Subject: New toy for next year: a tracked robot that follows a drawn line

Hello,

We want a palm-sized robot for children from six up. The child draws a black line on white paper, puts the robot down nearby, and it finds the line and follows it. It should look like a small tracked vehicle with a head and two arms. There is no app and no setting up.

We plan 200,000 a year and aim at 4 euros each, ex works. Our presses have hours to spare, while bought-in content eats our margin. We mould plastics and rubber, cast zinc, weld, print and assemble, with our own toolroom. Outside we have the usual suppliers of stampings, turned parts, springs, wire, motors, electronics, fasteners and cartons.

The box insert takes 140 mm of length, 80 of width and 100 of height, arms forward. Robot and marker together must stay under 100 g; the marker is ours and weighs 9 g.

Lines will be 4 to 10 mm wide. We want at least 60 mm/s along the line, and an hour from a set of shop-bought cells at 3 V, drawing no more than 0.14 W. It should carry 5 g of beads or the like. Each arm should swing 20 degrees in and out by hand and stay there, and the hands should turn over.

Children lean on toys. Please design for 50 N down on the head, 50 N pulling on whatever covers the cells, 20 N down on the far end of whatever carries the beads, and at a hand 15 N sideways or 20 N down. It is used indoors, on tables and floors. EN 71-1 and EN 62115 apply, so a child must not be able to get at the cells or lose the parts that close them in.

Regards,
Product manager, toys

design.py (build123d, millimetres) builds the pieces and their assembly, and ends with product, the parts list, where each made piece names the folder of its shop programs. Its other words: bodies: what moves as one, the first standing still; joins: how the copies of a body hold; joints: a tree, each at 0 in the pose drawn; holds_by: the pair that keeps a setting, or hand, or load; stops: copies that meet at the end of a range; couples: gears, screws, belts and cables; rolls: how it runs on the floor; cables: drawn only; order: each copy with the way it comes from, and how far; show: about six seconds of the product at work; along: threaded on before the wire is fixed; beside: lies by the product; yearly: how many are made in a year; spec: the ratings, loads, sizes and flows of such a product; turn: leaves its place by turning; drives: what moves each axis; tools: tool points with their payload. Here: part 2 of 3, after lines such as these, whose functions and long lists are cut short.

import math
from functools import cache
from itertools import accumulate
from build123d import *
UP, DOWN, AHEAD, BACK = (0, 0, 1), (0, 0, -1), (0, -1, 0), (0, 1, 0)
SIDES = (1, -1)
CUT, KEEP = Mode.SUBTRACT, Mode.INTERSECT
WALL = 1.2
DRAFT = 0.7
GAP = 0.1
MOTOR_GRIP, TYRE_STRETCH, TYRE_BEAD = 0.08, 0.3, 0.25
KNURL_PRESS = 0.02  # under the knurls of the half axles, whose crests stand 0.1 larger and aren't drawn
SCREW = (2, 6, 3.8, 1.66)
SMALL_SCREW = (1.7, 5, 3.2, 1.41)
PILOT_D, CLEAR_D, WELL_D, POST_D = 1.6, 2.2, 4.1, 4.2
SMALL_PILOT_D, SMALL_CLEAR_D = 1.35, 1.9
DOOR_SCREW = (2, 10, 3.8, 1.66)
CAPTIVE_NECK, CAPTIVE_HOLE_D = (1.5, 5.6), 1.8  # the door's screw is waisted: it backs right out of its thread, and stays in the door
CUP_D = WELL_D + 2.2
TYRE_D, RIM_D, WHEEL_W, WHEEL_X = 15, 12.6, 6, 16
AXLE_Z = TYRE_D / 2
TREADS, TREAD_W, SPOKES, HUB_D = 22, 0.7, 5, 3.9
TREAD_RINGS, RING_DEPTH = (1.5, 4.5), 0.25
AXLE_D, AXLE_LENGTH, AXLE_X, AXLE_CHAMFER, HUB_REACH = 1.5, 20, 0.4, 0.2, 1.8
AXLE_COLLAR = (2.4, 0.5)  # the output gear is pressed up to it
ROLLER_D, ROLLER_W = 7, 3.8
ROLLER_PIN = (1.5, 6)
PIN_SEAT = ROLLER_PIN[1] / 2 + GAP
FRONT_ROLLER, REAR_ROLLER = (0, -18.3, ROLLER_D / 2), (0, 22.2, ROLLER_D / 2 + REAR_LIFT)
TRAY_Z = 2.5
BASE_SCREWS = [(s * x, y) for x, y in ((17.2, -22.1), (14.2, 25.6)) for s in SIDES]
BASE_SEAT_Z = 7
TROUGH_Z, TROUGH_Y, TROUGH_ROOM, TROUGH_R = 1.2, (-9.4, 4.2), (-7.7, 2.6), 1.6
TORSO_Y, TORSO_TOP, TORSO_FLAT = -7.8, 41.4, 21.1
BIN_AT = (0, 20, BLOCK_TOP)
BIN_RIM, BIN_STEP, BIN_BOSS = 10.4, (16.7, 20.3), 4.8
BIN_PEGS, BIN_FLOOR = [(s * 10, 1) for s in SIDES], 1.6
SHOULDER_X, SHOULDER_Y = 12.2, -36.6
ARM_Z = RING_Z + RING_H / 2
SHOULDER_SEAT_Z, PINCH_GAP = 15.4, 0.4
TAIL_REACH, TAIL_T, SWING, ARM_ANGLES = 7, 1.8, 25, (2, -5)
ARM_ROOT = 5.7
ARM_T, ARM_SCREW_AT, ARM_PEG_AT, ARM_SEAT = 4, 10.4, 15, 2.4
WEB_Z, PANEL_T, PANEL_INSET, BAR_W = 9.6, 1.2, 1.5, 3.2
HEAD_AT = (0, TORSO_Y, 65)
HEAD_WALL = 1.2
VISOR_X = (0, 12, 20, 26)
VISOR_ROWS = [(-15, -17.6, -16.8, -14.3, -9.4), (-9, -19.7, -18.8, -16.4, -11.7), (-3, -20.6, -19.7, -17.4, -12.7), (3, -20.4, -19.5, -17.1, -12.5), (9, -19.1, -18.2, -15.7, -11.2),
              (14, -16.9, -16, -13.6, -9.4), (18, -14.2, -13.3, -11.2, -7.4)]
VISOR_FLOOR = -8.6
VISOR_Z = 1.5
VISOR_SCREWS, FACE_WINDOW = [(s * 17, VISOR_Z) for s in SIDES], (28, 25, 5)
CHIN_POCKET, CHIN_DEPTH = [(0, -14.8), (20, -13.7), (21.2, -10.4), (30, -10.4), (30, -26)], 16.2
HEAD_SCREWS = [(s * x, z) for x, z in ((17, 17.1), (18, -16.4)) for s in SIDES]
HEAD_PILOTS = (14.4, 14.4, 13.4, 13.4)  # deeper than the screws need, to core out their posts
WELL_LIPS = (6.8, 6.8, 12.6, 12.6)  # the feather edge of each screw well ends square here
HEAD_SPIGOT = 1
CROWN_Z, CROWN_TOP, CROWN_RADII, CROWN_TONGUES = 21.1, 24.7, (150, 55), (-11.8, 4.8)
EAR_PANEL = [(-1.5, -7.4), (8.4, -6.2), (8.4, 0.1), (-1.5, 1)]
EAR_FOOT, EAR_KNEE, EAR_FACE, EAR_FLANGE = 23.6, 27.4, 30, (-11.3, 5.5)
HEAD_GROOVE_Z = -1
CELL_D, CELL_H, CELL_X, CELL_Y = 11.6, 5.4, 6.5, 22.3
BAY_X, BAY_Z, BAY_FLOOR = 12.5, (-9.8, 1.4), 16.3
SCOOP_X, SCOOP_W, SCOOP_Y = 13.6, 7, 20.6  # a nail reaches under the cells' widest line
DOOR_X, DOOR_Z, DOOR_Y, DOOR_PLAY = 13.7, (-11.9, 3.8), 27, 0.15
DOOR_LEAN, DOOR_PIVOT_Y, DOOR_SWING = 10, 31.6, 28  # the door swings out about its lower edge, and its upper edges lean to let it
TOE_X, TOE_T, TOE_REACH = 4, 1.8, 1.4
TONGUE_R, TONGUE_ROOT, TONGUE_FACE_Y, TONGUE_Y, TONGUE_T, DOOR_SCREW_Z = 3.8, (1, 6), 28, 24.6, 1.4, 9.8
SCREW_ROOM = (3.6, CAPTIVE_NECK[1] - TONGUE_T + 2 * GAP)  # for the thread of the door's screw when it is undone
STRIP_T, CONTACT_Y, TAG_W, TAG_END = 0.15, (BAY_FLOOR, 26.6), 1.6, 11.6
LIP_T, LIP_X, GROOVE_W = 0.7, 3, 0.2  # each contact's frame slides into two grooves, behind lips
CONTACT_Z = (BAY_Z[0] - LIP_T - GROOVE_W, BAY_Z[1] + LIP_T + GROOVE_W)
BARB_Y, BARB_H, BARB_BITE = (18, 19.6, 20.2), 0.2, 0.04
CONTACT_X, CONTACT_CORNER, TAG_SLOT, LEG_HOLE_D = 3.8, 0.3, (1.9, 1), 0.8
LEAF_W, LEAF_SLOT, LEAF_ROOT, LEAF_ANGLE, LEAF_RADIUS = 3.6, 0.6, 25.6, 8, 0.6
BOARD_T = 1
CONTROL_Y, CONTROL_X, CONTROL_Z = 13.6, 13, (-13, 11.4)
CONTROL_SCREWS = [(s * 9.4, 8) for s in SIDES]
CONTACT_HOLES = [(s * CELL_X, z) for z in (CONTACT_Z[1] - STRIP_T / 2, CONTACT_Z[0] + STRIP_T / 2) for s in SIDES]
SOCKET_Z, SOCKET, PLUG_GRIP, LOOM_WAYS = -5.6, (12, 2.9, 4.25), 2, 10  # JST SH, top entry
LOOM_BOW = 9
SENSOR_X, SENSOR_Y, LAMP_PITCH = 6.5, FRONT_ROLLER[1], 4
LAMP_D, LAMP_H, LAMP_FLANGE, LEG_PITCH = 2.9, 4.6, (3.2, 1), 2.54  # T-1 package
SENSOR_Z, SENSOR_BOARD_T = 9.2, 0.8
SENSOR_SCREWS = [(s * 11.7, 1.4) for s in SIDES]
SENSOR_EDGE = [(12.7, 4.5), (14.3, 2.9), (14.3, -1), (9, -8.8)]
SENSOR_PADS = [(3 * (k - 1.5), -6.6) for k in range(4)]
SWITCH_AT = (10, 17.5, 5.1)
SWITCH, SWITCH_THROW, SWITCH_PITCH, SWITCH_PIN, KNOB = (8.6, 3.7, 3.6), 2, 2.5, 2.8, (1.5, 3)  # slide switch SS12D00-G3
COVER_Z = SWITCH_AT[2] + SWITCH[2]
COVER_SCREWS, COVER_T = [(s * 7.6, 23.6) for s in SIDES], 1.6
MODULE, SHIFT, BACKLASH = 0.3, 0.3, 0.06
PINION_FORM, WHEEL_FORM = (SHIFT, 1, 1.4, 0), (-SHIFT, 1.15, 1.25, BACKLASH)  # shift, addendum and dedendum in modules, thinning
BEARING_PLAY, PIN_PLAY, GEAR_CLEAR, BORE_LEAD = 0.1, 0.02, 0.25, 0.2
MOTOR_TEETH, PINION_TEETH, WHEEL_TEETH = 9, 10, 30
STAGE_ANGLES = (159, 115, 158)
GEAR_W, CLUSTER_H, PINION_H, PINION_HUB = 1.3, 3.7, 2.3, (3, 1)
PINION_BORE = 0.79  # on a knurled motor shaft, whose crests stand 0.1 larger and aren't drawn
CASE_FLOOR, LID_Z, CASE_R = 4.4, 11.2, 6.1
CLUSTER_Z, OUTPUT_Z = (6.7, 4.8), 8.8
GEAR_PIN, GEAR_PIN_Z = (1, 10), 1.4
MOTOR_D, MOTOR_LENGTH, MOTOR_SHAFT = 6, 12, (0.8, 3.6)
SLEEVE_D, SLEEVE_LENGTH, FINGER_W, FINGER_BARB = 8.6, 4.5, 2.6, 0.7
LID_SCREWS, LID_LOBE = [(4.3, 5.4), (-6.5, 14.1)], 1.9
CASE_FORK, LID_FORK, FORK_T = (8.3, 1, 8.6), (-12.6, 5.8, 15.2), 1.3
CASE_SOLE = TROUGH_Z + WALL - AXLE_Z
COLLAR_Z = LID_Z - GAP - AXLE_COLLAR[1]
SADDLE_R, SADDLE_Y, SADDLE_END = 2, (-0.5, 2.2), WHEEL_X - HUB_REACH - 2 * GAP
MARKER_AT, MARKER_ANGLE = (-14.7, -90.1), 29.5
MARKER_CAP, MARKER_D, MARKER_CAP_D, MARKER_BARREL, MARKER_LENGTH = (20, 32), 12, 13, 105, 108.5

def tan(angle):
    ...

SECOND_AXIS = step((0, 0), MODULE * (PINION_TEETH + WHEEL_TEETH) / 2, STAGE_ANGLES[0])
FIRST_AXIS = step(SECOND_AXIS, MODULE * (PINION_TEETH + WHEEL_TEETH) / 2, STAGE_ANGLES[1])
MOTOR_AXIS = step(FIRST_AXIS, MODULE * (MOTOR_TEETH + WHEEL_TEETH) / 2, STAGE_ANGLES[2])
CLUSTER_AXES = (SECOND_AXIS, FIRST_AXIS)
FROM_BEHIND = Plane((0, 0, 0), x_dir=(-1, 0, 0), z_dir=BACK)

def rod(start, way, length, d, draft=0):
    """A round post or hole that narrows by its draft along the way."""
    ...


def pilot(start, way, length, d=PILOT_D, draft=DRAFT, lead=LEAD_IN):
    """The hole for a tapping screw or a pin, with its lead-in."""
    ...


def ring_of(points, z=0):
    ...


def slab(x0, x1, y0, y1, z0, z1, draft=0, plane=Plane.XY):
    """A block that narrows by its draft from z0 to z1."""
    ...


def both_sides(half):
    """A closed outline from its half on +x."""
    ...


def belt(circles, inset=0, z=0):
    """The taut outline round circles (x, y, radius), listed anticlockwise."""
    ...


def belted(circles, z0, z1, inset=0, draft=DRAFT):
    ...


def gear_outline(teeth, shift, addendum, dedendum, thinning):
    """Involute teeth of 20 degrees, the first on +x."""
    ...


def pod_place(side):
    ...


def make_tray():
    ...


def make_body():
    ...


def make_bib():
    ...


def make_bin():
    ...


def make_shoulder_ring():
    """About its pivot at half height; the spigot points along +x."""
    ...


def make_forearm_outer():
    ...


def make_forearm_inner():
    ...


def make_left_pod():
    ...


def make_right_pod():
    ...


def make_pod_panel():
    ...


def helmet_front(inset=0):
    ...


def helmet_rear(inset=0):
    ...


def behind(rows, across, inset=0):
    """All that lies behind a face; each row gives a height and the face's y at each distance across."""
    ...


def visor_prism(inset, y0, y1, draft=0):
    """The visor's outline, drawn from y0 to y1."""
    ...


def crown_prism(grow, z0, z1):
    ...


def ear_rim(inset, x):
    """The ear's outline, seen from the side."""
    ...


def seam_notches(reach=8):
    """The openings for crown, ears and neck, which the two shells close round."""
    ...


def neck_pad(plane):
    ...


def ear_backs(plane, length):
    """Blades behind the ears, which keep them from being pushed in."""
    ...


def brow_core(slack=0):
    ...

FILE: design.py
def head_front_room(slack=0):
    """Behind the visor's floor the shell is one wall thick; ahead of it, chin and brow are cored out to the same wall."""
    chin = both_sides(CHIN_POCKET)
    with BuildPart() as room:
        add(Solid.make_loft([Plane.XZ * ring_of([(x + math.copysign(lean, x) * bool(x), z + slack - lean) for x, z in chin], y) for y, lean in ((7, 0), (CHIN_DEPTH + slack, 0.15))], ruled=True))
        add([slab(-30, 30, VISOR_FLOOR + WALL - slack, 1, -26, 26), brow_core(slack)])
        add(helmet_front(HEAD_WALL - slack), mode=KEEP)
    return room.part


def make_head_front():
    posts = [rod((x, 0, z), AHEAD, 20, POST_D, -DRAFT) for x, z in HEAD_SCREWS]
    ties = [slab(0, 2.9, -1.9, 1.9, 0, 20, -DRAFT, Plane((x, 0, z), x_dir=(x, 0, z), z_dir=AHEAD)) for x, z in HEAD_SCREWS[:2]]
    ties += [slab(x - 1.1, x + 1.1, z, z + 2.8, 0, 20, -DRAFT, Plane.XZ) for x, z in HEAD_SCREWS[2:]]
    crown_ribs = [slab(s * 2.4, s * 3.5, 17.2, CROWN_Z - 0.15, 1, 20, -0.5, Plane.XZ) for s in SIDES]
    with BuildPart() as shell:
        add(helmet_front())
        add(visor_prism(0, VISOR_FLOOR, -24, -DRAFT), mode=CUT)
        add(head_front_room().cut(*posts).cut(*ties, *crown_ribs).cut(neck_pad(Plane.XZ)), mode=CUT)
        add(ear_backs(Plane.XZ, 8))
        add([rod((x, VISOR_FLOOR, z), BACK, WALL, CLEAR_D) for x, z in VISOR_SCREWS], mode=CUT)
        with BuildSketch(Plane.XZ.offset(-VISOR_FLOOR)):
            with Locations((0, VISOR_Z)):
                RectangleRounded(*FACE_WINDOW)
        extrude(amount=-WALL, mode=CUT)
        add(seam_notches(), mode=CUT)
        add([rod((x, 0, z), BACK, HEAD_SPIGOT, POST_D, 5) for x, z in HEAD_SCREWS])
        add([pilot((x, HEAD_SPIGOT, z), AHEAD, depth) for (x, z), depth in zip(HEAD_SCREWS, HEAD_PILOTS)], mode=CUT)
    return shell.part


def door_prism(inset, lift=0):
    """The door's outline, which widens outward: the cover over the cells, and the tongue that takes its screw."""
    def cover(y):
        grow = (y - DOOR_Y) * tan(DRAFT) - inset
        top = DOOR_Z[1] + (y - DOOR_PIVOT_Y) * tan(DOOR_LEAN) - inset
        return FROM_BEHIND * ring_of(both_sides([(DOOR_X + grow, DOOR_Z[0] - grow), (DOOR_X + grow, top)]), y)

    def tongue(y):
        rise = (y - TONGUE_FACE_Y) * tan(DOOR_LEAN)
        return FROM_BEHIND * belt([(0, TONGUE_ROOT[0] + rise, TONGUE_ROOT[1]), (0, DOOR_SCREW_Z + rise, TONGUE_R)], inset - (y - TONGUE_Y) * tan(DRAFT), y)
    over_bay = slab(-12, 12, 20, DOOR_Y + lift, -12, CONTACT_Z[1] + WALL + inset)
    plate, tab = (Solid.make_loft([outline(y + lift), outline(37)], ruled=True) for outline, y in ((cover, DOOR_Y), (tongue, TONGUE_Y)))
    return plate.fuse(tab - over_bay)


def bay(heights, grow=0):
    """The cells' room between those heights, with a scoop at each side."""
    mid, half = sum(BAY_Z) / 2, SCOOP_W / 2 + grow
    scoops = slab(-SCOOP_X - grow, SCOOP_X + grow, mid - half, mid + half, SCOOP_Y - grow, 36, -0.5, FROM_BEHIND)
    return slab(-BAY_X - grow, BAY_X + grow, heights[0] - grow, heights[1] + grow, BAY_FLOOR - grow, 36, -0.5, FROM_BEHIND).fuse(scoops)


def contact_seats():
    """For each contact: the grooves for its frame with their lead-in, the way for its leaf, and the slot for its tag."""
    half, seats = CONTACT_X + BARB_H - BARB_BITE - (BARB_Y[1] - BAY_FLOOR) * tan(0.5), []
    for back, way in zip(CONTACT_Z, SIDES):
        for x in (CELL_X, -CELL_X):
            seats += [slab(x - half, x + half, back, back + way * GROOVE_W, BAY_FLOOR, DOOR_Y, -0.5, FROM_BEHIND),
                      slab(x - half, x + half, back, back + way * GROOVE_W, DOOR_Y - 0.5, DOOR_Y, -30, FROM_BEHIND),
                      slab(x - LIP_X, x + LIP_X, back + way * GROOVE_W / 2, back + way * WALL, BAY_FLOOR, DOOR_Y, -0.5, FROM_BEHIND),
                      slab(x - 1.2, x + 1.2, BAY_FLOOR - WALL, BAY_FLOOR, back, back + way)]
    return seats


def toe_window():
    """The door's toe hooks under the shell here; the window is open to the inside of the head."""
    half = TOE_X + 2 * DOOR_PLAY
    return slab(-half, half, DOOR_Z[0] - TOE_REACH - DOOR_PLAY, DOOR_Z[0] + GAP / 2, DOOR_Y + TOE_T + GAP, BAY_FLOOR - 2, -0.6, FROM_BEHIND)


def head_groove():
    vee = Plane.XZ * ring_of([(-32, HEAD_GROOVE_Z - 0.6), (32, HEAD_GROOVE_Z - 0.6), (32, HEAD_GROOVE_Z + 0.6), (-32, HEAD_GROOVE_Z + 0.6)], -8)
    return Solid.extrude(Face(vee), (0, 30, 0)) - helmet_rear(0.4)


def make_head_rear():
    seat = HEAD_SPIGOT + WALL
    cups = [rod((x, 0, z), BACK, 30, CUP_D, -DRAFT) for x, z in HEAD_SCREWS]
    (room_d, room_depth), tip = SCREW_ROOM, TONGUE_Y + TONGUE_T - DOOR_SCREW[1]
    thread_y = TONGUE_Y - room_depth
    posts = [rod((x, CONTROL_Y, z), BACK, 18, POST_D, -DRAFT) for x, z in CONTROL_SCREWS]
    posts += [rod((0, y, DOOR_SCREW_Z), BACK, TONGUE_Y - 0.5 - y, d, -DRAFT) for y, d in ((tip - 1.6, POST_D), (thread_y - WALL, room_d + 2))]
    rests = [slab(s * (BAY_X - 2), s * (BAY_X - 0.8), CONTACT_Z[0] - 1, CONTACT_Z[0] + 2, CONTROL_Y, BAY_FLOOR - WALL, 0, FROM_BEHIND) for s in SIDES]
    room = helmet_rear(HEAD_WALL).cut(*cups).cut(bay(CONTACT_Z, WALL)).cut(door_prism(-WALL, -WALL)).cut(*posts, *rests).cut(neck_pad(FROM_BEHIND), *ear_backs(FROM_BEHIND, 20))
    with BuildPart() as shell:
        add(helmet_rear())
        add(head_groove(), mode=CUT)
        add(door_prism(0), mode=CUT)
        add(bay(BAY_Z), mode=CUT)
        add(room, mode=CUT)
        add(toe_window(), mode=CUT)
        add(slab(-0.6, 0.6, BAY_Z[0] + 2, BAY_Z[1] - 1.4, BAY_FLOOR, CELL_Y - 1, DRAFT, FROM_BEHIND))
        add(contact_seats(), mode=CUT)
        add(seam_notches(), mode=CUT)
        for (x, z), lip in zip(HEAD_SCREWS, WELL_LIPS):
            add(slab(0, 4, -1.4, 1.4, lip, 22, -1, Plane((x, 0, z), x_dir=(x, 0, z), z_dir=BACK)), mode=CUT)
            add([rod((x, 0, z), BACK, HEAD_SPIGOT, POST_D + GAP, 5), rod((x, 0, z), BACK, seat, CLEAR_D), rod((x, seat, z), BACK, 30, WELL_D - 0.1, -0.6)], mode=CUT)
        add([pilot((x, CONTROL_Y, z), BACK, 13) for x, z in CONTROL_SCREWS], mode=CUT)
        add([rod((0, TONGUE_Y, DOOR_SCREW_Z), AHEAD, room_depth, room_d, DRAFT), pilot((0, thread_y, DOOR_SCREW_Z), AHEAD, thread_y - tip + 0.6)], mode=CUT)
    return shell.part


def make_cell_door():
    """Hooked under the shell by its toe, and screwed down at its tongue."""
    edge, over_cells = DOOR_Z[0] + DOOR_PLAY, CELL_Y + CELL_D / 2 + GAP
    with BuildPart() as door:
        add(door_prism(DOOR_PLAY))
        add(helmet_rear(), mode=KEEP)
        add(head_groove(), mode=CUT)
        in_tongue = slab(-3.4, 3.4, 0, DOOR_SCREW_Z - 3.1, TONGUE_Y, 36, 1, FROM_BEHIND)
        hollow = slab(-BAY_X + 0.1, BAY_X - 0.1, edge + 1, BAY_Z[1] + 0.3, DOOR_Y, 36, 1, FROM_BEHIND).fuse(in_tongue) & helmet_rear(HEAD_WALL)
        # Two ribs hold the cells down, and two short ones back the toe
        ribs = [slab(s * CELL_X - 0.5, s * CELL_X + 0.5, -14, 6, over_cells, 36, -1, FROM_BEHIND) for s in SIDES]
        backs = [slab(s * 1.2, s * 2.2, -14, edge + 3, DOOR_Y, 36, -1, FROM_BEHIND) for s in SIDES]
        add(hollow.cut(*ribs, *backs), mode=CUT)
        # Beside the toe the rim stands clear of the cells as the door swings
        add([slab(s * TOE_X, s * (2 * CELL_X - TOE_X), DOOR_Y, over_cells, edge - 1, edge + 2) for s in SIDES], mode=CUT)
        tip, top = DOOR_Z[0] - TOE_REACH, DOOR_Y + TOE_T
        with BuildSketch(Plane.YZ):
            Polygon((DOOR_Y, edge + 0.5), (DOOR_Y, DOOR_Z[0]), (DOOR_Y + 0.6, tip), (top - 0.2, tip), (top, tip + 0.2), (top, edge + 0.5), align=None)
        extrude(amount=TOE_X, both=True)
        add([rod((0, TONGUE_Y, DOOR_SCREW_Z), BACK, 2, CAPTIVE_HOLE_D), rod((0, TONGUE_Y + TONGUE_T, DOOR_SCREW_Z), BACK, 8, WELL_D, -1)], mode=CUT)
    return door.part


def make_visor():
    with BuildPart() as visor:
        add(visor_prism(GAP, VISOR_FLOOR, -24, DRAFT))
        add(behind(VISOR_ROWS, VISOR_X), mode=KEEP)
        posts = [rod((x, VISOR_FLOOR, z), AHEAD, 12, POST_D - 0.2, -DRAFT) for x, z in VISOR_SCREWS]
        add((visor_prism(WALL + GAP, VISOR_FLOOR, -24, DRAFT) & behind(VISOR_ROWS, VISOR_X, 1.3)).cut(*posts), mode=CUT)
        add([pilot((x, VISOR_FLOOR, z), AHEAD, 8) for x, z in VISOR_SCREWS], mode=CUT)
    return visor.part


def make_crown():
    with BuildPart() as crown:
        add(crown_prism(0, CROWN_Z, 27))
        with Locations((0, -2.5, CROWN_TOP - CROWN_RADII[0])):
            Torus(CROWN_RADII[0] - CROWN_RADII[1], CROWN_RADII[1], rotation=(0, 90, 0), mode=KEEP)
        # Tongues that lie under both shells
        add(slab(-3.8, 3.8, *CROWN_TONGUES, CROWN_Z, CROWN_Z + 1.4))
        add(slab(-1.8, 1.8, -8, 0.4, CROWN_Z, CROWN_Z + 1.8, 5), mode=CUT)
    return crown.part


def make_left_ear():
    with BuildPart() as ear:
        add(Solid.make_loft([ear_rim(0, EAR_FOOT), ear_rim(0.1, EAR_KNEE), ear_rim(0.9, EAR_FACE)], ruled=True))
        fillet(ear.edges().group_by(Axis.X)[-1], 0.4)
        with BuildSketch(Plane.YZ.offset(EAR_FACE)):
            Polygon(*EAR_PANEL, align=None)
            fillet(vertices(), 1.2)
            offset(amount=-0.45, mode=CUT)
        extrude(amount=-0.4, mode=CUT)
        # Flanges inside the shells
        add([slab(EAR_FOOT, EAR_FOOT + 2.4, -2, 3, 3.4, EAR_FLANGE[1]), slab(EAR_FOOT, EAR_FOOT + 2, -2, 3, EAR_FLANGE[0], -9.2)])
        add(Solid.make_loft([ear_rim(WALL + 0.1, EAR_FOOT), ear_rim(WALL + 0.7, EAR_FACE - 1.5)], ruled=True), mode=CUT)
    return ear.part


def make_right_ear():
    with BuildPart() as ear:
        add(mirror(make_left_ear(), Plane.YZ, mode=Mode.PRIVATE))
    return ear.part


# Drive


def case_outline():
    return [(0, 0, CASE_R), *[(x, y, LID_LOBE) for x, y in LID_SCREWS], (*MOTOR_AXIS, SLEEVE_D / 2 + 0.2), (*SECOND_AXIS, CASE_R)]


def over_sole():
    """The case stands in the tray's trough, whose floor closes it under the output gear."""
    floor = TRAY_Z + WALL + GAP - AXLE_Z
    def side(z):
        lean = (LID_Z - z) * tan(DRAFT)
        start, end = TROUGH_ROOM[0] + GAP + lean, TROUGH_ROOM[1] - GAP - lean
        return ring_of([(-30, floor + lean), (start, floor + lean), (start, CASE_SOLE + lean), (end, CASE_SOLE + lean), (end, floor + lean), (30, floor + lean), (30, 30), (-30, 30)], z)
    return Solid.make_loft([side(-1), side(LID_Z + 2)], ruled=True)


def sole_opening():
    return slab(-3.6, 3, CASE_SOLE - 2, -2, LID_Z, CASE_FLOOR, DRAFT)


def fork_slot(x, y, z):
    """Case and lid each have a fork for a screw, one behind the axle and one ahead of it."""
    return [rod((x, y - 1, z), BACK, 4, CLEAR_D), slab(x - CLEAR_D / 2, x + CLEAR_D / 2, y - 1, y + 3, z, z + 2.6)]


def finger_way():
    """The room between the two fingers that snap over the motor's end, open through the case's floor."""
    (x, y), half = MOTOR_AXIS, FINGER_W / 2 + 0.2
    return slab(x - half, x + half, y - MOTOR_D / 2 - 0.15, y + MOTOR_D / 2 + 0.15, CASE_FLOOR, CASE_FLOOR - WALL - MOTOR_LENGTH - 2 * GAP, 0.6)


def make_gear_case():
    back = CASE_FLOOR - WALL
    with BuildPart() as case:
        add([belted(case_outline(), LID_Z, back), slab(-8, -1, CASE_SOLE - 1, 0, back, LID_Z)])
        add(belted(case_outline(), LID_Z, CASE_FLOOR, 1).cut(*[rod((x, y, LID_Z), DOWN, 8, 3.5, -0.5) for x, y in LID_SCREWS]), mode=CUT)
        add(sole_opening(), mode=CUT)
        add(over_sole(), mode=KEEP)
        add([rod((*MOTOR_AXIS, back), DOWN, SLEEVE_LENGTH, SLEEVE_D, 0.5), *[rod((x, y, back), DOWN, back - AXLE_X, 3.6) for x, y in ((0, 0), *CLUSTER_AXES)]])
        for (x, y), z in zip(CLUSTER_AXES, CLUSTER_Z):
            add(rod((x, y, CASE_FLOOR), UP, z - GAP - CASE_FLOOR, 3.2))
            add(pilot((x, y, z - GAP), DOWN, z - GAP - GEAR_PIN_Z, GEAR_PIN[0] + PIN_PLAY, 0, BORE_LEAD), mode=CUT)
        add(rod((*FIRST_AXIS, CLUSTER_Z[1] - GAP), UP, 2, MODULE * (WHEEL_TEETH + 2 * sum(WHEEL_FORM[:2])) + 2 * GEAR_CLEAR), mode=CUT)
        # The motor sits in a sleeve, and two barbed fingers keep it there
        (x, y), catch, barb = MOTOR_AXIS, back - MOTOR_LENGTH - 2 * GAP, MOTOR_D / 2 - FINGER_BARB
        add(slab(x - FINGER_W / 2, x + FINGER_W / 2, y - MOTOR_D / 2 - 1.05, y + MOTOR_D / 2 + 1.05, back - SLEEVE_LENGTH, catch - 1.6, 0.6))
        add([finger_way(), slab(x - 2, x + 2, y - barb, y + barb, catch, catch - 0.4), slab(x - 2, x + 2, y - barb, y + barb, catch - 0.4, catch - 2, -35)], mode=CUT)
        add([pilot((x, y, back - SLEEVE_LENGTH), UP, SLEEVE_LENGTH, MOTOR_D - MOTOR_GRIP, 0) - slab(x - FINGER_W / 2, x + FINGER_W / 2, y - 5, y + 5, -9, 9), rod((x, y, back), UP, WALL, 4)], mode=CUT)
        # The axle's bearing goes right through, so that an anvil backs the axle when the wheel is pressed on
        add([pilot((0, 0, CASE_FLOOR), DOWN, CASE_FLOOR - AXLE_X, AXLE_D + BEARING_PLAY, 0), *[pilot((x, y, LID_Z), DOWN, 4.6, SMALL_PILOT_D) for x, y in LID_SCREWS]], mode=CUT)
        x, y, z = CASE_FORK
        add(slab(CASE_R - 0.6, x + 2.1, y, y + FORK_T, LID_Z, z - 2.4, 0.6))
        add(fork_slot(x, y, z), mode=CUT)
    return case.part


def make_gear_lid():
    with BuildPart() as lid:
        add(belted(case_outline(), LID_Z, LID_Z + WALL))
        add(Pos(0, 0, WALL) * over_sole(), mode=KEEP)
        for (x, y), z in zip(CLUSTER_AXES, CLUSTER_Z):
            add(rod((x, y, LID_Z), DOWN, LID_Z - z - CLUSTER_H - GAP, 3.2))
            add(pilot((x, y, z + CLUSTER_H + GAP), UP, GEAR_PIN_Z + GEAR_PIN[1] - z - CLUSTER_H + GAP, GEAR_PIN[0] + PIN_PLAY, 0, BORE_LEAD), mode=CUT)
        # A saddle carries the axle on as far as the wheel's hub
        add(belted([(0, 0, SADDLE_R), (0, SADDLE_Y[1], SADDLE_R / 2)], LID_Z + WALL, SADDLE_END) & slab(-4, 4, SADDLE_Y[0], 5, LID_Z, SADDLE_END + 1))
        add([pilot((0, 0, LID_Z), UP, SADDLE_END - LID_Z, AXLE_D + BEARING_PLAY, 0, BORE_LEAD), rod((*MOTOR_AXIS, LID_Z), UP, WALL, 3), *[rod((x, y, LID_Z), UP, WALL, SMALL_CLEAR_D) for x, y in LID_SCREWS]], mode=CUT)
        x, y, z = LID_FORK
        add(slab(x - 2.6, x + 2.6, y, y + FORK_T, LID_Z + WALL, z + 2.1, 0.6))
        add(fork_slot(x, y, z), mode=CUT)
    return lid.part


def make_motor_pinion():
    """Pressed on flush with the shaft's end, before the motor goes into the case."""
    with BuildPart() as pinion:
        extrude(gear_outline(MOTOR_TEETH, *PINION_FORM), PINION_H, dir=UP)
        add(rod((0, 0, 0), DOWN, PINION_HUB[1], PINION_HUB[0]))
        add(pilot((0, 0, -PINION_HUB[1]), UP, PINION_HUB[1] + PINION_H, PINION_BORE, 0, BORE_LEAD), mode=CUT)
    return pinion.part


def make_cluster_gear():
    with BuildPart() as gear:
        extrude(gear_outline(WHEEL_TEETH, *WHEEL_FORM), GEAR_W, dir=UP)
        extrude(gear_outline(PINION_TEETH, *PINION_FORM), CLUSTER_H, dir=UP)
        add(pilot((0, 0, 0), UP, CLUSTER_H, GEAR_PIN[0] + BEARING_PLAY, 0), mode=CUT)
    return gear.part


def make_output_gear():
    height = COLLAR_Z - OUTPUT_Z
    with BuildPart() as gear:
        extrude(gear_outline(WHEEL_TEETH, *WHEEL_FORM), GEAR_W, dir=UP)
        add(rod((0, 0, 0), UP, height, 3.6))
        add(pilot((0, 0, height), DOWN, height, AXLE_D - KNURL_PRESS, 0, BORE_LEAD), mode=CUT)
    return gear.part


def make_half_axle():
    with BuildPart() as axle:
        Cylinder(AXLE_D / 2, AXLE_LENGTH, align=(Align.CENTER, Align.CENTER, Align.MIN))
        chamfer(axle.edges().filter_by(GeomType.CIRCLE), AXLE_CHAMFER)
        add(rod((0, 0, COLLAR_Z - AXLE_X), UP, AXLE_COLLAR[1], AXLE_COLLAR[0]))
    return axle.part


def bead(d):
    """The ring round the rim that keeps the tyre on."""
    return [rod((0, 0, WHEEL_W / 2), way, 0.8, d + 2 * TYRE_BEAD, 18) for way in (UP, DOWN)]


def make_wheel():
    with BuildPart() as wheel:
        add(rod((0, 0, 0), UP, WHEEL_W, RIM_D))
        chamfer(wheel.edges().filter_by(GeomType.CIRCLE), 0.2)
        add(bead(RIM_D))
        add(rod((0, 0, 0), UP, WHEEL_W, RIM_D - 2, 1), mode=CUT)
        add(rod((0, 0, WHEEL_W), DOWN, WHEEL_W + HUB_REACH, HUB_D, DRAFT))
        for k in range(SPOKES):
            turn = Rot(0, 0, k * 360 / SPOKES)
            add([turn * slab(1.2, RIM_D / 2 - 0.7, -1, 1, WHEEL_W - 1.9, WHEEL_W - 0.5), turn * slab(1.2, RIM_D / 2 - 0.7, -0.55, 0.55, WHEEL_W - 1.9, 1, 1)])
            add(turn * slab(2.4, RIM_D / 2 - 1.3, -0.4, 0.4, WHEEL_W - 0.5, WHEEL_W - 0.9, 20), mode=CUT)
        # The bore's floor stops on the axle's end
        add(pilot((0, 0, -HUB_REACH), UP, AXLE_X + AXLE_LENGTH - WHEEL_X + HUB_REACH, AXLE_D - KNURL_PRESS, 0), mode=CUT)
    return wheel.part


def make_tyre():
    with BuildPart() as tyre:
        Cylinder(TYRE_D / 2, WHEEL_W, align=(Align.CENTER, Align.CENTER, Align.MIN))
        fillet(tyre.edges().filter_by(GeomType.CIRCLE), 0.6)
        for z, turn in ((0, 0), (WHEEL_W / 2 + 0.3, 180 / TREADS)):
            with BuildSketch(Plane.XY.offset(z)):
                with PolarLocations(TYRE_D / 2, TREADS, turn + 90 / TREADS):
                    Rectangle(TREAD_W, TREAD_W)
            extrude(amount=WHEEL_W / 2 - 0.3, mode=CUT)
        with BuildSketch(Plane.XZ):
            with Locations(*[(TYRE_D / 2, z) for z in TREAD_RINGS]):
                RegularPolygon(RING_DEPTH, 4)
        revolve(axis=Axis.Z, mode=CUT)
        Cylinder((RIM_D - TYRE_STRETCH) / 2, WHEEL_W, align=(Align.CENTER, Align.CENTER, Align.MIN), mode=CUT)
        add(bead(RIM_D - TYRE_STRETCH), mode=CUT)
    return tyre.part


def make_roller():
    with BuildPart() as roller:
        Cylinder(ROLLER_D / 2, ROLLER_W)
        fillet(roller.edges().filter_by(GeomType.CIRCLE), 1.8)
        Cylinder(ROLLER_PIN[0] / 2 + 0.1, ROLLER_W, mode=CUT)
    return roller.part


# Covers inside the tray

LAMPS = [(s * SENSOR_X, way * LAMP_PITCH / 2) for way in (-1, 1) for s in SIDES]


def lamp_tubes():
    return [rod((x, y, 0), DOWN, SENSOR_Z - TRAY_Z - WALL - GAP, LAMP_FLANGE[0] + 0.2, 0.6) for x, y in LAMPS]


def make_sensor_hood():
    """Screens each lamp from its phototransistor and holds the front roller's pin down"""
    foot, barrel = TRAY_Z + WALL + GAP - SENSOR_Z, 2.8
    with BuildPart() as hood:
        with BuildSketch():
            RectangleRounded(2 * (SENSOR_X + barrel) + 0.2, LAMP_PITCH + 2 * barrel + 0.2, barrel)
            with Locations((0, SENSOR_SCREWS[0][1])):
                SlotCenterToCenter(2 * SENSOR_SCREWS[0][0], 4.8)
        extrude(amount=-WALL)
        for s in SIDES:
            add(belted([(x, y, barrel) for x, y in LAMPS if x * s > 0], -WALL, foot))
            add(slab(s * (ROLLER_W / 2 + 0.3), s * (SENSOR_X - 2), -1.8, 1.8, -WALL, foot, DRAFT))
            add(slab(-SENSOR_X, SENSOR_X, s * ROLLER_D / 2, s * 4.7, -WALL, -4, DRAFT))
        add(slab(-PIN_SEAT, PIN_SEAT, -0.8, 0.8, foot, FRONT_ROLLER[2] + ROLLER_PIN[0] / 2 - SENSOR_Z), mode=CUT)
        add(lamp_tubes() + [rod((x, y, 0), DOWN, WALL, CLEAR_D) for x, y in SENSOR_SCREWS], mode=CUT)
    return hood.part


def make_switch_cover():
    """Holds the switch and the rear roller's pin down"""
    (x, y, _), roller_y = SWITCH_AT, REAR_ROLLER[1]
    with BuildPart() as cover:
        with BuildSketch():
            Polygon((-10, 19.6), (x - 5.4, 19.6), (x - 5.4, y - 2.6), (x + 5.4, y - 2.6), (x + 5.4, y + 2.6), (10, 22), (10, 26), (-10, 26), align=None)
            fillet(vertices(), 1)
            with Locations((x, y)):
                Rectangle(2 * SWITCH_PITCH + 1.8, 1.6, mode=CUT)
            with Locations(*COVER_SCREWS):
                Circle(CLEAR_D / 2, mode=CUT)
        extrude(amount=COVER_T)
        add([slab(s * (ROLLER_W / 2 + 0.4), s * 3.9, roller_y - 1.8, roller_y + 1.8, 0, REAR_ROLLER[2] + ROLLER_PIN[0] / 2 - COVER_Z, DRAFT) for s in SIDES])
    return cover.part


# Electrics

LEAF_LIFT = (CONTACT_Z[1] - CONTACT_Z[0]) / 2 - CELL_H - STRIP_T
LEAF_LENGTH = (LEAF_LIFT - LEAF_RADIUS * (1 - math.cos(math.radians(LEAF_ANGLE)))) / math.sin(math.radians(LEAF_ANGLE))
LEAF_BEND = LEAF_ROOT - 0.4
CONTACT_EDGE = [(TAG_W / 2, TAG_END), (TAG_W / 2, CONTACT_Y[0]), (CONTACT_X, CONTACT_Y[0]), *zip((CONTACT_X, CONTACT_X + BARB_H, CONTACT_X), BARB_Y), (CONTACT_X, CONTACT_Y[1])]
LEAF_WINDOW = both_sides([(LEAF_W / 2 + LEAF_SLOT, round(LEAF_BEND - LEAF_LENGTH - LEAF_SLOT, 1)), (LEAF_W / 2 + LEAF_SLOT, LEAF_ROOT)])


def make_cell_contact():
    """A barbed frame that stands on the bay's floor in its grooves, a leaf that presses on a cell, and a tag that is soldered into the control board"""
    with BuildPart() as contact:
        with BuildSketch():
            Polygon(*both_sides(CONTACT_EDGE), align=None)
            fillet(vertices(), CONTACT_CORNER)
            Polygon(*LEAF_WINDOW, align=None, mode=CUT)
        extrude(amount=STRIP_T)
        with BuildSketch(Plane.YZ.offset(-LEAF_W / 2)):
            with BuildLine():
                root = Line((LEAF_ROOT, STRIP_T / 2), (LEAF_BEND, STRIP_T / 2))
                knee = JernArc(root @ 1, root % 1, LEAF_RADIUS + STRIP_T / 2, -LEAF_ANGLE)
                PolarLine(knee @ 1, LEAF_LENGTH, direction=knee % 1)
            trace(line_width=STRIP_T)
        extrude(amount=LEAF_W)
    return contact.part


def make_control_board():
    with BuildPart() as board:
        with BuildSketch():
            with Locations((0, sum(CONTROL_Z) / 2)):
                RectangleRounded(2 * CONTROL_X, CONTROL_Z[1] - CONTROL_Z[0], 1.5)
            with Locations(*CONTROL_SCREWS):
                Circle(CLEAR_D / 2, mode=CUT)
            with Locations(*CONTACT_HOLES):
                SlotOverall(*TAG_SLOT, mode=CUT)
        extrude(amount=BOARD_T)
    return board.part

def make_sensor_board():
    with BuildPart() as board:
        with BuildSketch():
            Polygon(*both_sides(SENSOR_EDGE)[::-1], align=None)
            with Locations(*SENSOR_SCREWS):
                Circle(CLEAR_D / 2, mode=CUT)
            with Locations(*[(x + s * LEG_PITCH / 2, y) for x, y in LAMPS for s in SIDES], *SENSOR_PADS):
                Circle(LEG_HOLE_D / 2, mode=CUT)
        extrude(amount=SENSOR_BOARD_T)
    return board.part


# Bought parts


def make_screw(d, length, head_d, head_h):
    with BuildPart() as screw:
        with BuildSketch(Plane.XZ):
            Polygon((0, -length), (0.1 * d, -length), (d / 2, 0.8 * d - length), (d / 2, 0), (head_d / 2, 0), (head_d / 2, head_h), (0, head_h), align=None)
            fillet(vertices().group_by(Axis.Y)[-1].sort_by(Axis.X)[-1], 0.42 * head_h)
        revolve(axis=Axis.Z)
        add([Rot(0, 0, turn) * slab(-0.28 * head_d, 0.28 * head_d, -0.25, 0.25, head_h, 0.45 * head_h, 8) for turn in (0, 90)], mode=CUT)
    return screw.part


def make_captive_screw():
    d, length = CAPTIVE_NECK
    with BuildPart() as screw:
        add(make_screw(*DOOR_SCREW))
        add(rod((0, 0, 0), DOWN, length, DOOR_SCREW[0] + 1) - rod((0, 0, 0), DOWN, length, d), mode=CUT)
    return screw.part


def make_dowel(d, length):
    with BuildPart() as dowel:
        Cylinder(d / 2, length, align=(Align.CENTER, Align.CENTER, Align.MIN))
        chamfer(dowel.edges().filter_by(GeomType.CIRCLE), d / 10)
    return dowel.part


def make_motor():
    with BuildPart() as motor:
        add(rod((0, 0, 0), DOWN, MOTOR_LENGTH, MOTOR_D))
        chamfer(motor.edges().filter_by(GeomType.CIRCLE), 0.3)
        add(rod((0, 0, 0), DOWN, 8, MOTOR_SHAFT[0] + 0.04), mode=CUT)
    return motor.part


def make_motor_shaft():
    with BuildPart() as shaft:
        add(rod((0, 0, -7.9), UP, 7.9 + MOTOR_SHAFT[1], MOTOR_SHAFT[0]))
        chamfer(shaft.edges().sort_by(Axis.Z)[-1], GAP)
    return shaft.part


def make_switch():
    with BuildPart() as switch:
        Box(*SWITCH, align=(Align.CENTER, Align.CENTER, Align.MIN))
        add([slab(-0.8 - SWITCH_THROW / 2, 0.8 + SWITCH_THROW / 2, -0.8, 0.8, 0, 1), slab(-1.5 - SWITCH_THROW / 2, 1.5 + SWITCH_THROW / 2, -1.3, 1.3, 0.4, 2.1)], mode=CUT)
        add([slab(k * SWITCH_PITCH - 0.35, k * SWITCH_PITCH + 0.35, -0.2, 0.2, SWITCH[2], SWITCH[2] + SWITCH_PIN) for k in (-1, 0, 1)])
    return switch.part


def make_switch_knob():
    with BuildPart() as knob:
        add([slab(-KNOB[0] / 2, KNOB[0] / 2, -KNOB[0] / 2, KNOB[0] / 2, -KNOB[1], 0.5), slab(-1.5, 1.5, -1.25, 1.25, 0.45, 2.05)])
    return knob.part


def make_lamp():
    """A 3 mm infrared emitter or phototransistor, hanging from z = 0."""
    with BuildPart() as lamp:
        add(rod((0, 0, 0), DOWN, LAMP_H, LAMP_D))
        fillet(lamp.edges().sort_by(Axis.Z)[0], LAMP_D / 2 - 0.1)
        add(rod((0, 0, 0), DOWN, LAMP_FLANGE[1], LAMP_FLANGE[0]))
        add([slab(s * LEG_PITCH / 2 - 0.25, s * LEG_PITCH / 2 + 0.25, -0.25, 0.25, 0, SENSOR_BOARD_T + 0.8) for s in SIDES])
    return lamp.part


def make_cell():
    """LR44, its minus cap on z = 0."""
    with BuildPart() as cell:
        add(rod((0, 0, 0.4), UP, CELL_H - 0.4, CELL_D))
        fillet(cell.edges().filter_by(GeomType.CIRCLE), 0.4)
        add(rod((0, 0, 0), UP, 0.4, 9))
    return cell.part


def make_loom_socket():
    with BuildPart() as socket:
        Box(*SOCKET, align=(Align.CENTER, Align.CENTER, Align.MIN))
        add([slab(-5.5, 5.5, -0.95, 0.95, 1.2, 5), slab(-5.5, -4.9, 0, 1.5, 2, 5)], mode=CUT)
    return socket.part


def make_loom_plug():
    with BuildPart() as plug:
        add([slab(-5.5, 5.5, -0.95, 0.95, 1.2, SOCKET[2]), slab(-5.5, -4.9, 0, 1.4, 2, SOCKET[2]), slab(-6, 6, -1.4, 1.4, SOCKET[2], SOCKET[2] + PLUG_GRIP)])
    return plug.part


def make_marker_barrel():
    with BuildPart() as barrel:
        add(rod((0, 0, MARKER_CAP[0] + 2), UP, MARKER_BARREL - MARKER_CAP[0] - 2, MARKER_D))
        fillet(barrel.edges().sort_by(Axis.Z)[-1], 0.4)
    return barrel.part


def make_marker_cap():
    with BuildPart() as cap:
        add([rod((0, 0, MARKER_CAP[0]), DOWN, MARKER_CAP[0], MARKER_D - 0.2, 1.4), rod((0, 0, MARKER_CAP[0]), UP, MARKER_CAP[1] - MARKER_CAP[0], MARKER_CAP_D)])
        fillet(cap.edges().sort_by(Axis.Z)[0], 0.8)
        with BuildSketch():
            for turn in (-20, 0, 20):
                with PolarLocations(MARKER_D / 2, 4, turn + 20):
                    Rectangle(2, 0.7)
        extrude(amount=MARKER_CAP[0], mode=CUT)
        add(rod((0, 0, MARKER_CAP[0] + 2), UP, 12, MARKER_D), mode=CUT)
    return cap.part


def make_marker_plug():
    with BuildPart() as plug:
        add(rod((0, 0, MARKER_BARREL), UP, MARKER_LENGTH - MARKER_BARREL, MARKER_D - 0.6))
        fillet(plug.edges().sort_by(Axis.Z)[-1], 0.8)
    return plug.part


# Places


def facing(at, way):
    """For a screw: its head's underside at that point, the head toward way."""
    return Plane(at, z_dir=way).location


def meshed(angle, line, teeth, other_teeth):
    """The angle at which a gear meshes with one that stands at angle, when line points from that one to this."""
    return line + 180 + 180 / other_teeth - (angle - line) * teeth / other_teeth


SECOND_ANGLE = meshed(0, STAGE_ANGLES[0], WHEEL_TEETH, PINION_TEETH)
FIRST_ANGLE = meshed(SECOND_ANGLE, STAGE_ANGLES[1], WHEEL_TEETH, PINION_TEETH)
MOTOR_ANGLE = meshed(FIRST_ANGLE, STAGE_ANGLES[2], WHEEL_TEETH, MOTOR_TEETH)
HEAD = Pos(*HEAD_AT)
DRIVES = [Plane((0, 0, AXLE_Z), x_dir=(0, s, 0), z_dir=(s, 0, 0)).location for s in SIDES]
PODS = [pod_place(s).location for s in SIDES]
SHOULDERS = [Pos(s * SHOULDER_X, SHOULDER_Y, ARM_Z) * Rot(0, 0, angle - 90) for s, angle in zip(SIDES, ARM_ANGLES)]
OUTER_HALVES = [at * Rot(-90 * s, 0, 0) for at, s in zip(SHOULDERS, SIDES)]
INNER_HALVES = [at * Rot(180, 0, 0) for at in OUTER_HALVES]
CONTROL = HEAD * Plane.XZ.offset(-CONTROL_Y).location
SENSOR = Pos(0, SENSOR_Y, SENSOR_Z)
MOTOR = Pos(*MOTOR_AXIS, CASE_FLOOR - WALL)
MARKER = Pos(*MARKER_AT, MARKER_CAP_D / 2) * Rot(0, 0, MARKER_ANGLE) * Rot(0, 90, 0)

if __name__ == "__main__":
    screw, small_screw, gear_pin, roller_pin = make_screw(*SCREW), make_screw(*SMALL_SCREW), make_dowel(*GEAR_PIN), make_dowel(*ROLLER_PIN)
    panel, ring, outer, inner, contact = make_pod_panel(), make_shoulder_ring(), make_forearm_outer(), make_forearm_inner(), make_cell_contact()
    case, lid, pinion, cluster, output, axle = make_gear_case(), make_gear_lid(), make_motor_pinion(), make_cluster_gear(), make_output_gear(), make_half_axle()
    motor, shaft, wheel, tyre, roller, lamp, cell = make_motor(), make_motor_shaft(), make_wheel(), make_tyre(), make_roller(), make_lamp(), make_cell()
    assembly = Compound(children=[
        Location() * make_tray(),  # Tray-1
        Location() * make_body(),  # Body-1
        Pos(0, TORSO_Y, 0) * make_bib(),  # Bib-1
        Pos(*BIN_AT) * make_bin(),  # Bin-1
        HEAD * make_head_front(),  # Head front-1
        HEAD * make_head_rear(),  # Head rear-1
        HEAD * make_visor(),  # Visor-1
        HEAD * make_crown(),  # Crown-1
        HEAD * make_left_ear(),  # Left ear-1
        HEAD * make_right_ear(),  # Right ear-1
        HEAD * make_cell_door(),  # Cell door-1
        PODS[0] * make_left_pod(),  # Left pod-1
        PODS[1] * make_right_pod(),  # Right pod-1
        *[at * Pos(0, 0, WEB_Z + WALL) * panel for at in PODS],  # Pod panel
        *[at * ring for at in SHOULDERS],  # Shoulder ring
        *[at * outer for at in OUTER_HALVES],  # Forearm outer
        *[at * inner for at in INNER_HALVES],  # Forearm inner
        *[at * Pos(ARM_SCREW_AT, 0, ARM_SEAT) * small_screw for at in INNER_HALVES],  # Arm screw
        *[at * case for at in DRIVES],  # Gear case
        *[at * lid for at in DRIVES],  # Gear lid
        *[at * Pos(x, y, LID_Z + WALL) * small_screw for x, y in LID_SCREWS for at in DRIVES],  # Lid screw
        *[at * MOTOR * motor for at in DRIVES],  # Motor
        *[at * MOTOR * shaft for at in DRIVES],  # Motor shaft
        *[at * MOTOR * Pos(0, 0, MOTOR_SHAFT[1] - PINION_H) * Rot(0, 0, MOTOR_ANGLE) * pinion for at in DRIVES],  # Motor pinion
        *[at * Pos(*axis, z) * Rot(0, 0, angle) * cluster for axis, z, angle in zip(CLUSTER_AXES, CLUSTER_Z, (SECOND_ANGLE, FIRST_ANGLE)) for at in DRIVES],  # Cluster gear
        *[at * Pos(*axis, GEAR_PIN_Z) * gear_pin for axis in CLUSTER_AXES for at in DRIVES],  # Gear pin
        *[at * Pos(0, 0, OUTPUT_Z) * output for at in DRIVES],  # Output gear
        *[at * Pos(0, 0, AXLE_X) * axle for at in DRIVES],  # Half axle
        *[at * Pos(0, 0, WHEEL_X) * wheel for at in DRIVES],  # Wheel
        *[at * Pos(0, 0, WHEEL_X) * tyre for at in DRIVES],  # Tyre
        *[Pos(*at) * Rot(0, 90, 0) * roller for at in (FRONT_ROLLER, REAR_ROLLER)],  # Roller
        *[Pos(*at) * Rot(0, 90, 0) * Pos(0, 0, -ROLLER_PIN[1] / 2) * roller_pin for at in (FRONT_ROLLER, REAR_ROLLER)],  # Roller pin
        SENSOR * make_sensor_hood(),  # Sensor hood-1
        SENSOR * make_sensor_board(),  # Sensor board-1
        *[SENSOR * Pos(x, y) * lamp for x, y in LAMPS[:2]],  # Emitter
        *[SENSOR * Pos(x, y) * lamp for x, y in LAMPS[2:]],  # Phototransistor
        Pos(*SWITCH_AT) * make_switch(),  # Switch-1
        Pos(*SWITCH_AT) * Pos(SWITCH_THROW / 2, 0) * make_switch_knob(),  # Switch knob-1
        Pos(0, 0, COVER_Z) * make_switch_cover(),  # Switch cover-1
        CONTROL * make_control_board(),  # Control board-1
        CONTROL * Pos(0, SOCKET_Z, BOARD_T) * make_loom_socket(),  # Loom socket-1
        CONTROL * Pos(0, SOCKET_Z, BOARD_T) * make_loom_plug(),  # Loom plug-1
        *[HEAD * Pos(s * CELL_X, 0, z) * Rot(0, turn, 0) * contact for z, turn in ((CONTACT_Z[1], 180), (CONTACT_Z[0], 0)) for s in SIDES],  # Cell contact
        *[HEAD * Pos(s * CELL_X, CELL_Y, sum(BAY_Z) / 2 - k * CELL_H) * cell for k in (0, 1) for s in SIDES],  # Cell
        *[facing((x, y, BASE_SEAT_Z), DOWN) * screw for x, y in BASE_SCREWS],  # Base screw
        *[facing((s * SHOULDER_X, SHOULDER_Y, SHOULDER_SEAT_Z), DOWN) * screw for s in SIDES],  # Shoulder screw
        *[HEAD * facing((x, HEAD_SPIGOT + WALL, z), BACK) * screw for x, z in HEAD_SCREWS],  # Head screw
        *[HEAD * facing((x, VISOR_FLOOR + WALL, z), BACK) * screw for x, z in VISOR_SCREWS],  # Visor screw
        HEAD * facing((0, TONGUE_Y + TONGUE_T, DOOR_SCREW_Z), BACK) * make_captive_screw(),  # Door screw-1
        Pos(*BIN_AT) * facing((0, 0, -BIN_BOSS - WALL), DOWN) * screw,  # Bin screw-1
        *[at * facing((x, y + FORK_T, z), BACK) * screw for x, y, z in (CASE_FORK, LID_FORK) for at in DRIVES],  # Gearbox screw
        *[Pos(x, y, COVER_Z + COVER_T) * screw for x, y in COVER_SCREWS],  # Cover screw
        *[at * Pos(x, y, t) * screw for at, holes, t in ((SENSOR, SENSOR_SCREWS, SENSOR_BOARD_T), (CONTROL, CONTROL_SCREWS, BOARD_T)) for x, y in holes],  # Board screw
        MARKER * make_marker_barrel(),  # Marker barrel-1
        MARKER * make_marker_cap(),  # Marker cap-1
        MARKER * make_marker_plug(),  # Marker plug-1
    ])

ORANGE, GREY, BLACK, WHITE = "#f9821f plastic", "#4b4a50 plastic", "#1c1c1e plastic", "#f0eee6 plastic"


def made(finish, material, *names, **flags):
    return {name: {"folder": name.lower().replace(" ", "_"), "material": material, "finish": finish, **flags} for name in names}


def bought(what, finish, material, grams, *names):
    return {name: {"bought": what, "finish": finish, "material": material, "grams": grams} for name in names}


def copies(name, *numbers):
    return [f"{name}-{k}" for k in numbers]


def put(names, way=None, travel=25):
    return {"put": names, "from": list(way), "travel": travel} if way else {"put": names}


def group(name, *steps):
    return {"group": name, "steps": list(steps)}


def point(place, *at):
    return list((place * Pos(*at)).position)


def way_of(place, *way):
    return list((place * Pos(*way)).position - place.position)


def wire(colour, number, *route):
    """One wire of the loom: from its way in the plug, round a bow of slack that lets the plug be drawn, and down through the neck; the route goes on from there."""
    x, y, z = point(CONTROL, number - (LOOM_WAYS + 1) / 2, SOCKET_Z, BOARD_T + SOCKET[2] + PLUG_GRIP)
    through = [((x, y, z), AHEAD), ((x, y - LOOM_BOW, z - LOOM_BOW / 2), DOWN), ((x, TORSO_Y + 1, TORSO_TOP - 2), DOWN), *route]
    return {"d": 0.6, "finish": f"{colour} rubber", "through": [["frame", list(at), list(way)] for at, way in through]}


HANDS = [("left", 1, 1), ("right", 2, -1)]  # name, copy, side
MOTOR_LEADS = [[point(at * MOTOR, 0, up, -MOTOR_LENGTH) for up in (-1.2, 1.2)] for at in DRIVES]
LEAD_COLOURS = ("blue", "red")  # a motor turns clockwise, seen from its shaft, with its red lead on plus
SWITCH_PINS = [(SWITCH_AT[0] + k * SWITCH_PITCH, SWITCH_AT[1], COVER_Z + SWITCH_PIN) for k in (-1, 0)]
MOTOR_NAME = "coreless motor 6 x 12 with knurled shaft, 3 V 0.05 W, 40 ohm, 12000 rpm, stall 0.15 mN m"
SWITCH_NAME = "slide switch SS12D00-G3, 0.5 A 50 V"
MARKER_NAME = "black marker pen"

product = {
    "name": "Line-following toy robot",
    "yearly": 200000,
    "pieces": {
        **made(ORANGE, "ABS", "Body", set=True),
        **made(ORANGE, "ABS", "Head front", "Head rear", "Cell door"),
        **made(ORANGE, "PP", "Pod panel"),
        **made(GREY, "PP", "Left pod", "Right pod"),
        **made(GREY, "ABS", "Tray", "Bib", "Bin", "Crown", "Left ear", "Right ear", "Forearm outer", "Forearm inner", "Switch cover"),
        **made(GREY, "PA6-GF30", "Shoulder ring"),
        **made("#120d0d plastic", "ABS", "Visor"),
        **made(BLACK, "ABS", "Wheel", "Sensor hood"),
        **made("black rubber", "TPE", "Tyre"),
        **made(BLACK, "acetal (POM)", "Roller"),
        **made(WHITE, "acetal (POM)", "Gear case", "Gear lid", "Motor pinion", "Cluster gear", "Output gear"),  # gears and axles run greased, and the grease isn't listed
        **made("steel", "stainless steel 304", "Half axle"),  # hard-drawn wire
        **made("nickel", "spring steel", "Cell contact"),
        **made("green", "FR4", "Control board", "Sensor board"),
        **{name: {"bought": "TAPPING 2x6"} for name in ("Base screw", "Shoulder screw", "Head screw", "Visor screw", "Bin screw", "Gearbox screw", "Cover screw", "Board screw")},
        **{name: {"bought": "TAPPING 1.7x5"} for name in ("Arm screw", "Lid screw")},
        "Door screw": {"bought": "captive pan-head tapping screw 2 x 10", "finish": "zinc steel", "material": "steel", "grams": 0.28,
                       "threads": [{"male": True, "d": DOOR_SCREW[0], "pitch": -0.9, "from": [0, 0, -CAPTIVE_NECK[1]], "to": [0, 0, -DOOR_SCREW[1]]}]},
        "Gear pin": {"bought": "ISO2338 1x10"},
        "Roller pin": {"bought": "ISO2338 1.5x6"},
        **bought(MOTOR_NAME, "steel", "steel", 1.45, "Motor"),
        **bought(MOTOR_NAME, "steel", "steel", 0.05, "Motor shaft"),
        **bought(SWITCH_NAME, "steel", "steel", 0.3, "Switch"),
        **bought(SWITCH_NAME, BLACK, "PA6", 0.02, "Switch knob"),
        **bought("infrared LED 3 mm WP710A10F3C, 940 nm, 1.2 V 4 mA 0.005 W", "clear", "epoxy", 0.1, "Emitter"),
        **bought("phototransistor 3 mm WP3DP3BT", BLACK, "epoxy", 0.1, "Phototransistor"),
        **bought("LR44 alkaline button cell 1.5 V 150 mAh", "steel", "steel", 2, "Cell"),
        **bought("JST SH socket BM10B-SRSS-TB, 10 ways, 1 A", WHITE, "PA6", 0.2, "Loom socket"),
        **bought("JST SH plug SHR-10V-S, 10 ways, 1 A", WHITE, "PA6", 0.1, "Loom plug"),
        **bought(MARKER_NAME, "aluminium", "aluminium", 7, "Marker barrel"),
        **bought(MARKER_NAME, BLACK, "PP", 1.6, "Marker cap"),
        **bought(MARKER_NAME, BLACK, "PP", 0.4, "Marker plug"),
    },
    "bodies": {
        "frame": ["Tray-1"],
        **{f"{hand} wheel": [f"{name}-{k}" for name in ("Wheel", "Tyre", "Half axle", "Output gear")] for hand, k, _ in HANDS},
        **{f"{hand} second gear": [f"Cluster gear-{k}"] for hand, k, _ in HANDS},
        **{f"{hand} first gear": [f"Cluster gear-{k + 2}"] for hand, k, _ in HANDS},
        **{f"{hand} rotor": [f"Motor shaft-{k}", f"Motor pinion-{k}"] for hand, k, _ in HANDS},
        **{f"{hand} shoulder": [f"Shoulder ring-{k}"] for hand, k, _ in HANDS},
        **{f"{hand} forearm": [f"{name}-{k}" for name in ("Forearm outer", "Forearm inner", "Arm screw")] for hand, k, _ in HANDS},
        "front roller": ["Roller-1"],
        "rear roller": ["Roller-2"],
        "switch knob": ["Switch knob-1"],
    },
    "joins": [
        *[[f"{a}-{k}", f"{b}-{k}", "press"] for _, k, _ in HANDS for a, b in (("Motor pinion", "Motor shaft"), ("Output gear", "Half axle"), ("Wheel", "Half axle"))],
        *[[f"Tyre-{k}", f"Wheel-{k}", "press"] for _, k, _ in HANDS],  # the tyre is stretched over the rim and its bead
        *[[f"Motor-{k}", f"Gear case-{k}", "snap"] for _, k, _ in HANDS],
        *[[f"Pod panel-{k}", f"{hand.title()} pod-1", "snap"] for hand, k, _ in HANDS],
        ["Body-1", "Bib-1", "stake"],
        *[[lamp, "Sensor board-1", "solder"] for lamp in copies("Emitter", 1, 2) + copies("Phototransistor", 1, 2)],
        *[[name, "Control board-1", "solder"] for name in ["Loom socket-1", *copies("Cell contact", 1, 2, 3, 4)]],
    ],
    # The arms are posed by hand and stay by friction, which their screws set. The head is keyed on the neck and has no joint.
    "joints": [
        *[{"name": f"{hand} {name}", "type": "hinge", "on": "frame", "moves": f"{hand} {name}", "at": point(DRIVES[k - 1], *axis, OUTPUT_Z), "axis": [1, 0, 0]}
          for hand, k, _ in HANDS for name, axis in (("wheel", (0, 0)), ("second gear", SECOND_AXIS), ("first gear", FIRST_AXIS), ("rotor", MOTOR_AXIS))],
        *[{"name": f"{hand} shoulder", "type": "hinge", "on": "frame", "moves": f"{hand} shoulder", "at": point(SHOULDERS[k - 1], 0, 0, 0), "axis": UP,
           "range": [-SWING - ARM_ANGLES[k - 1], SWING - ARM_ANGLES[k - 1]], "holds_by": [f"Shoulder ring-{k}", "Body-1"]} for hand, k, _ in HANDS],
        *[{"name": f"{hand} forearm", "type": "hinge", "on": f"{hand} shoulder", "moves": f"{hand} forearm", "at": point(SHOULDERS[k - 1], ARM_ROOT, 0, 0), "axis": way_of(SHOULDERS[k - 1], 1, 0, 0),
           "holds_by": [f"Forearm inner-{k}", f"Shoulder ring-{k}"]} for hand, k, _ in HANDS],
        *[{"name": name, "type": "hinge", "on": "frame", "moves": name, "at": at, "axis": [1, 0, 0]} for name, at in (("front roller", FRONT_ROLLER), ("rear roller", REAR_ROLLER))],
        {"name": "switch", "type": "slide", "on": "frame", "moves": "switch knob", "at": SWITCH_AT, "axis": [-1, 0, 0], "range": [0, SWITCH_THROW], "holds_by": ["Switch knob-1", "Switch-1"]},
    ],
    "stops": [
        *[{"joint": "switch", "at": at, "between": ["Switch knob-1", "Switch-1"]} for at in (0, SWITCH_THROW)],
        *[{"joint": f"{hand} shoulder", "at": way * s * SWING - ARM_ANGLES[k - 1], "between": [f"Shoulder ring-{k}", wall]} for hand, k, s in HANDS for way, wall in ((1, "Tray-1"), (-1, "Body-1"))],
    ],
    "couples": [couple for hand, k, _ in HANDS for couple in (
        {"follows": f"{hand} second gear", "drive": f"{hand} wheel", "ratio": -WHEEL_TEETH / PINION_TEETH, "between": [f"Cluster gear-{k}", f"Output gear-{k}"]},
        {"follows": f"{hand} first gear", "drive": f"{hand} second gear", "ratio": -WHEEL_TEETH / PINION_TEETH, "between": copies("Cluster gear", k + 2, k)},
        {"follows": f"{hand} rotor", "drive": f"{hand} first gear", "ratio": -WHEEL_TEETH / MOTOR_TEETH, "between": [f"Motor pinion-{k}", f"Cluster gear-{k + 2}"]})],
    # Through 30 : 1 at 70%, a motor stalls at 2 mN m on the cells; steering and speeding up ask 0.7. The two run by turns, each braked while the other runs, and drive the robot along its line at 70 to 95 mm/s.
    "drives": [{"joint": f"{hand} wheel", "by": [f"Motor-{k}", f"Motor shaft-{k}"], "rated": 0.001, "peak": 0.002, "speed": 1200} for hand, k, _ in HANDS],
    "rolls": {"along": AHEAD, "wheels": [["left wheel", "Tyre-1"], ["right wheel", "Tyre-2"], ["front roller", "Roller-1"]]},
    "tools": [{"on": "Bin-1", "at": point(Pos(*BIN_AT), 0, 10, BIN_FLOOR), "payload_kg": 0.005}],
    # One rail: 3 V from two pairs of LR44, 45 mA running and 65 mA with a motor stalled; only one motor is on at a time. Each pair feeds it through its own diode, so that neither
    # charges the other and reversed cells do no harm, then through a 0.2 A resettable fuse. The switch breaks the plus lead and is the only stop.
    # On half-used cells (1.3 V, 6 ohm each) a stall leaves 1.9 V, and the comparators work down to 1.6. A 4.7 V zener takes what the motors generate when the toy is pushed.
    # Ways 1, 2: left motor, blue on half bridge Q1, Q3 and red on plus. 3 to 6: plus, right and left sensor (to the comparators), minus. 7, 8: switch.
    # Ways 9, 10: right motor, which faces the other way, blue on plus and red on half bridge Q2, Q4.
    "cables": [
        *[wire(colour, k + 1, ((k - 12.5, -12.6, 25), (-0.3, -0.2, -1)), (MOTOR_LEADS[0][k], (1, 0, 0))) for k, colour in enumerate(LEAD_COLOURS)],
        *[wire(colour, k + 3, ((x * 0.8 - 0.8, -20, 25), (0, -1, -1.3)), ((x, SENSOR_Y + y, SENSOR_Z + SENSOR_BOARD_T), DOWN)) for k, (colour, (x, y)) in enumerate(zip(("red", "yellow", "white", "black"), SENSOR_PADS))],
        *[wire("red", k + 7, ((2.5 + k, 5, 24.5), (0.2, 1, -0.4)), ((at[0] - 1, 15, 22), (0.3, 1, -0.3)), ((at[0], at[1] + 0.8, 17), DOWN), (at, DOWN)) for k, at in enumerate(SWITCH_PINS)],
        *[wire(colour, k + 9, ((10 + k, 4, 22), (0.5, 1, -0.6)), ((12 + k, 11, MOTOR_LEADS[1][k][2] + 0.4), BACK), (MOTOR_LEADS[1][k], (-1, 0, 0))) for k, colour in enumerate(LEAD_COLOURS)],
    ],
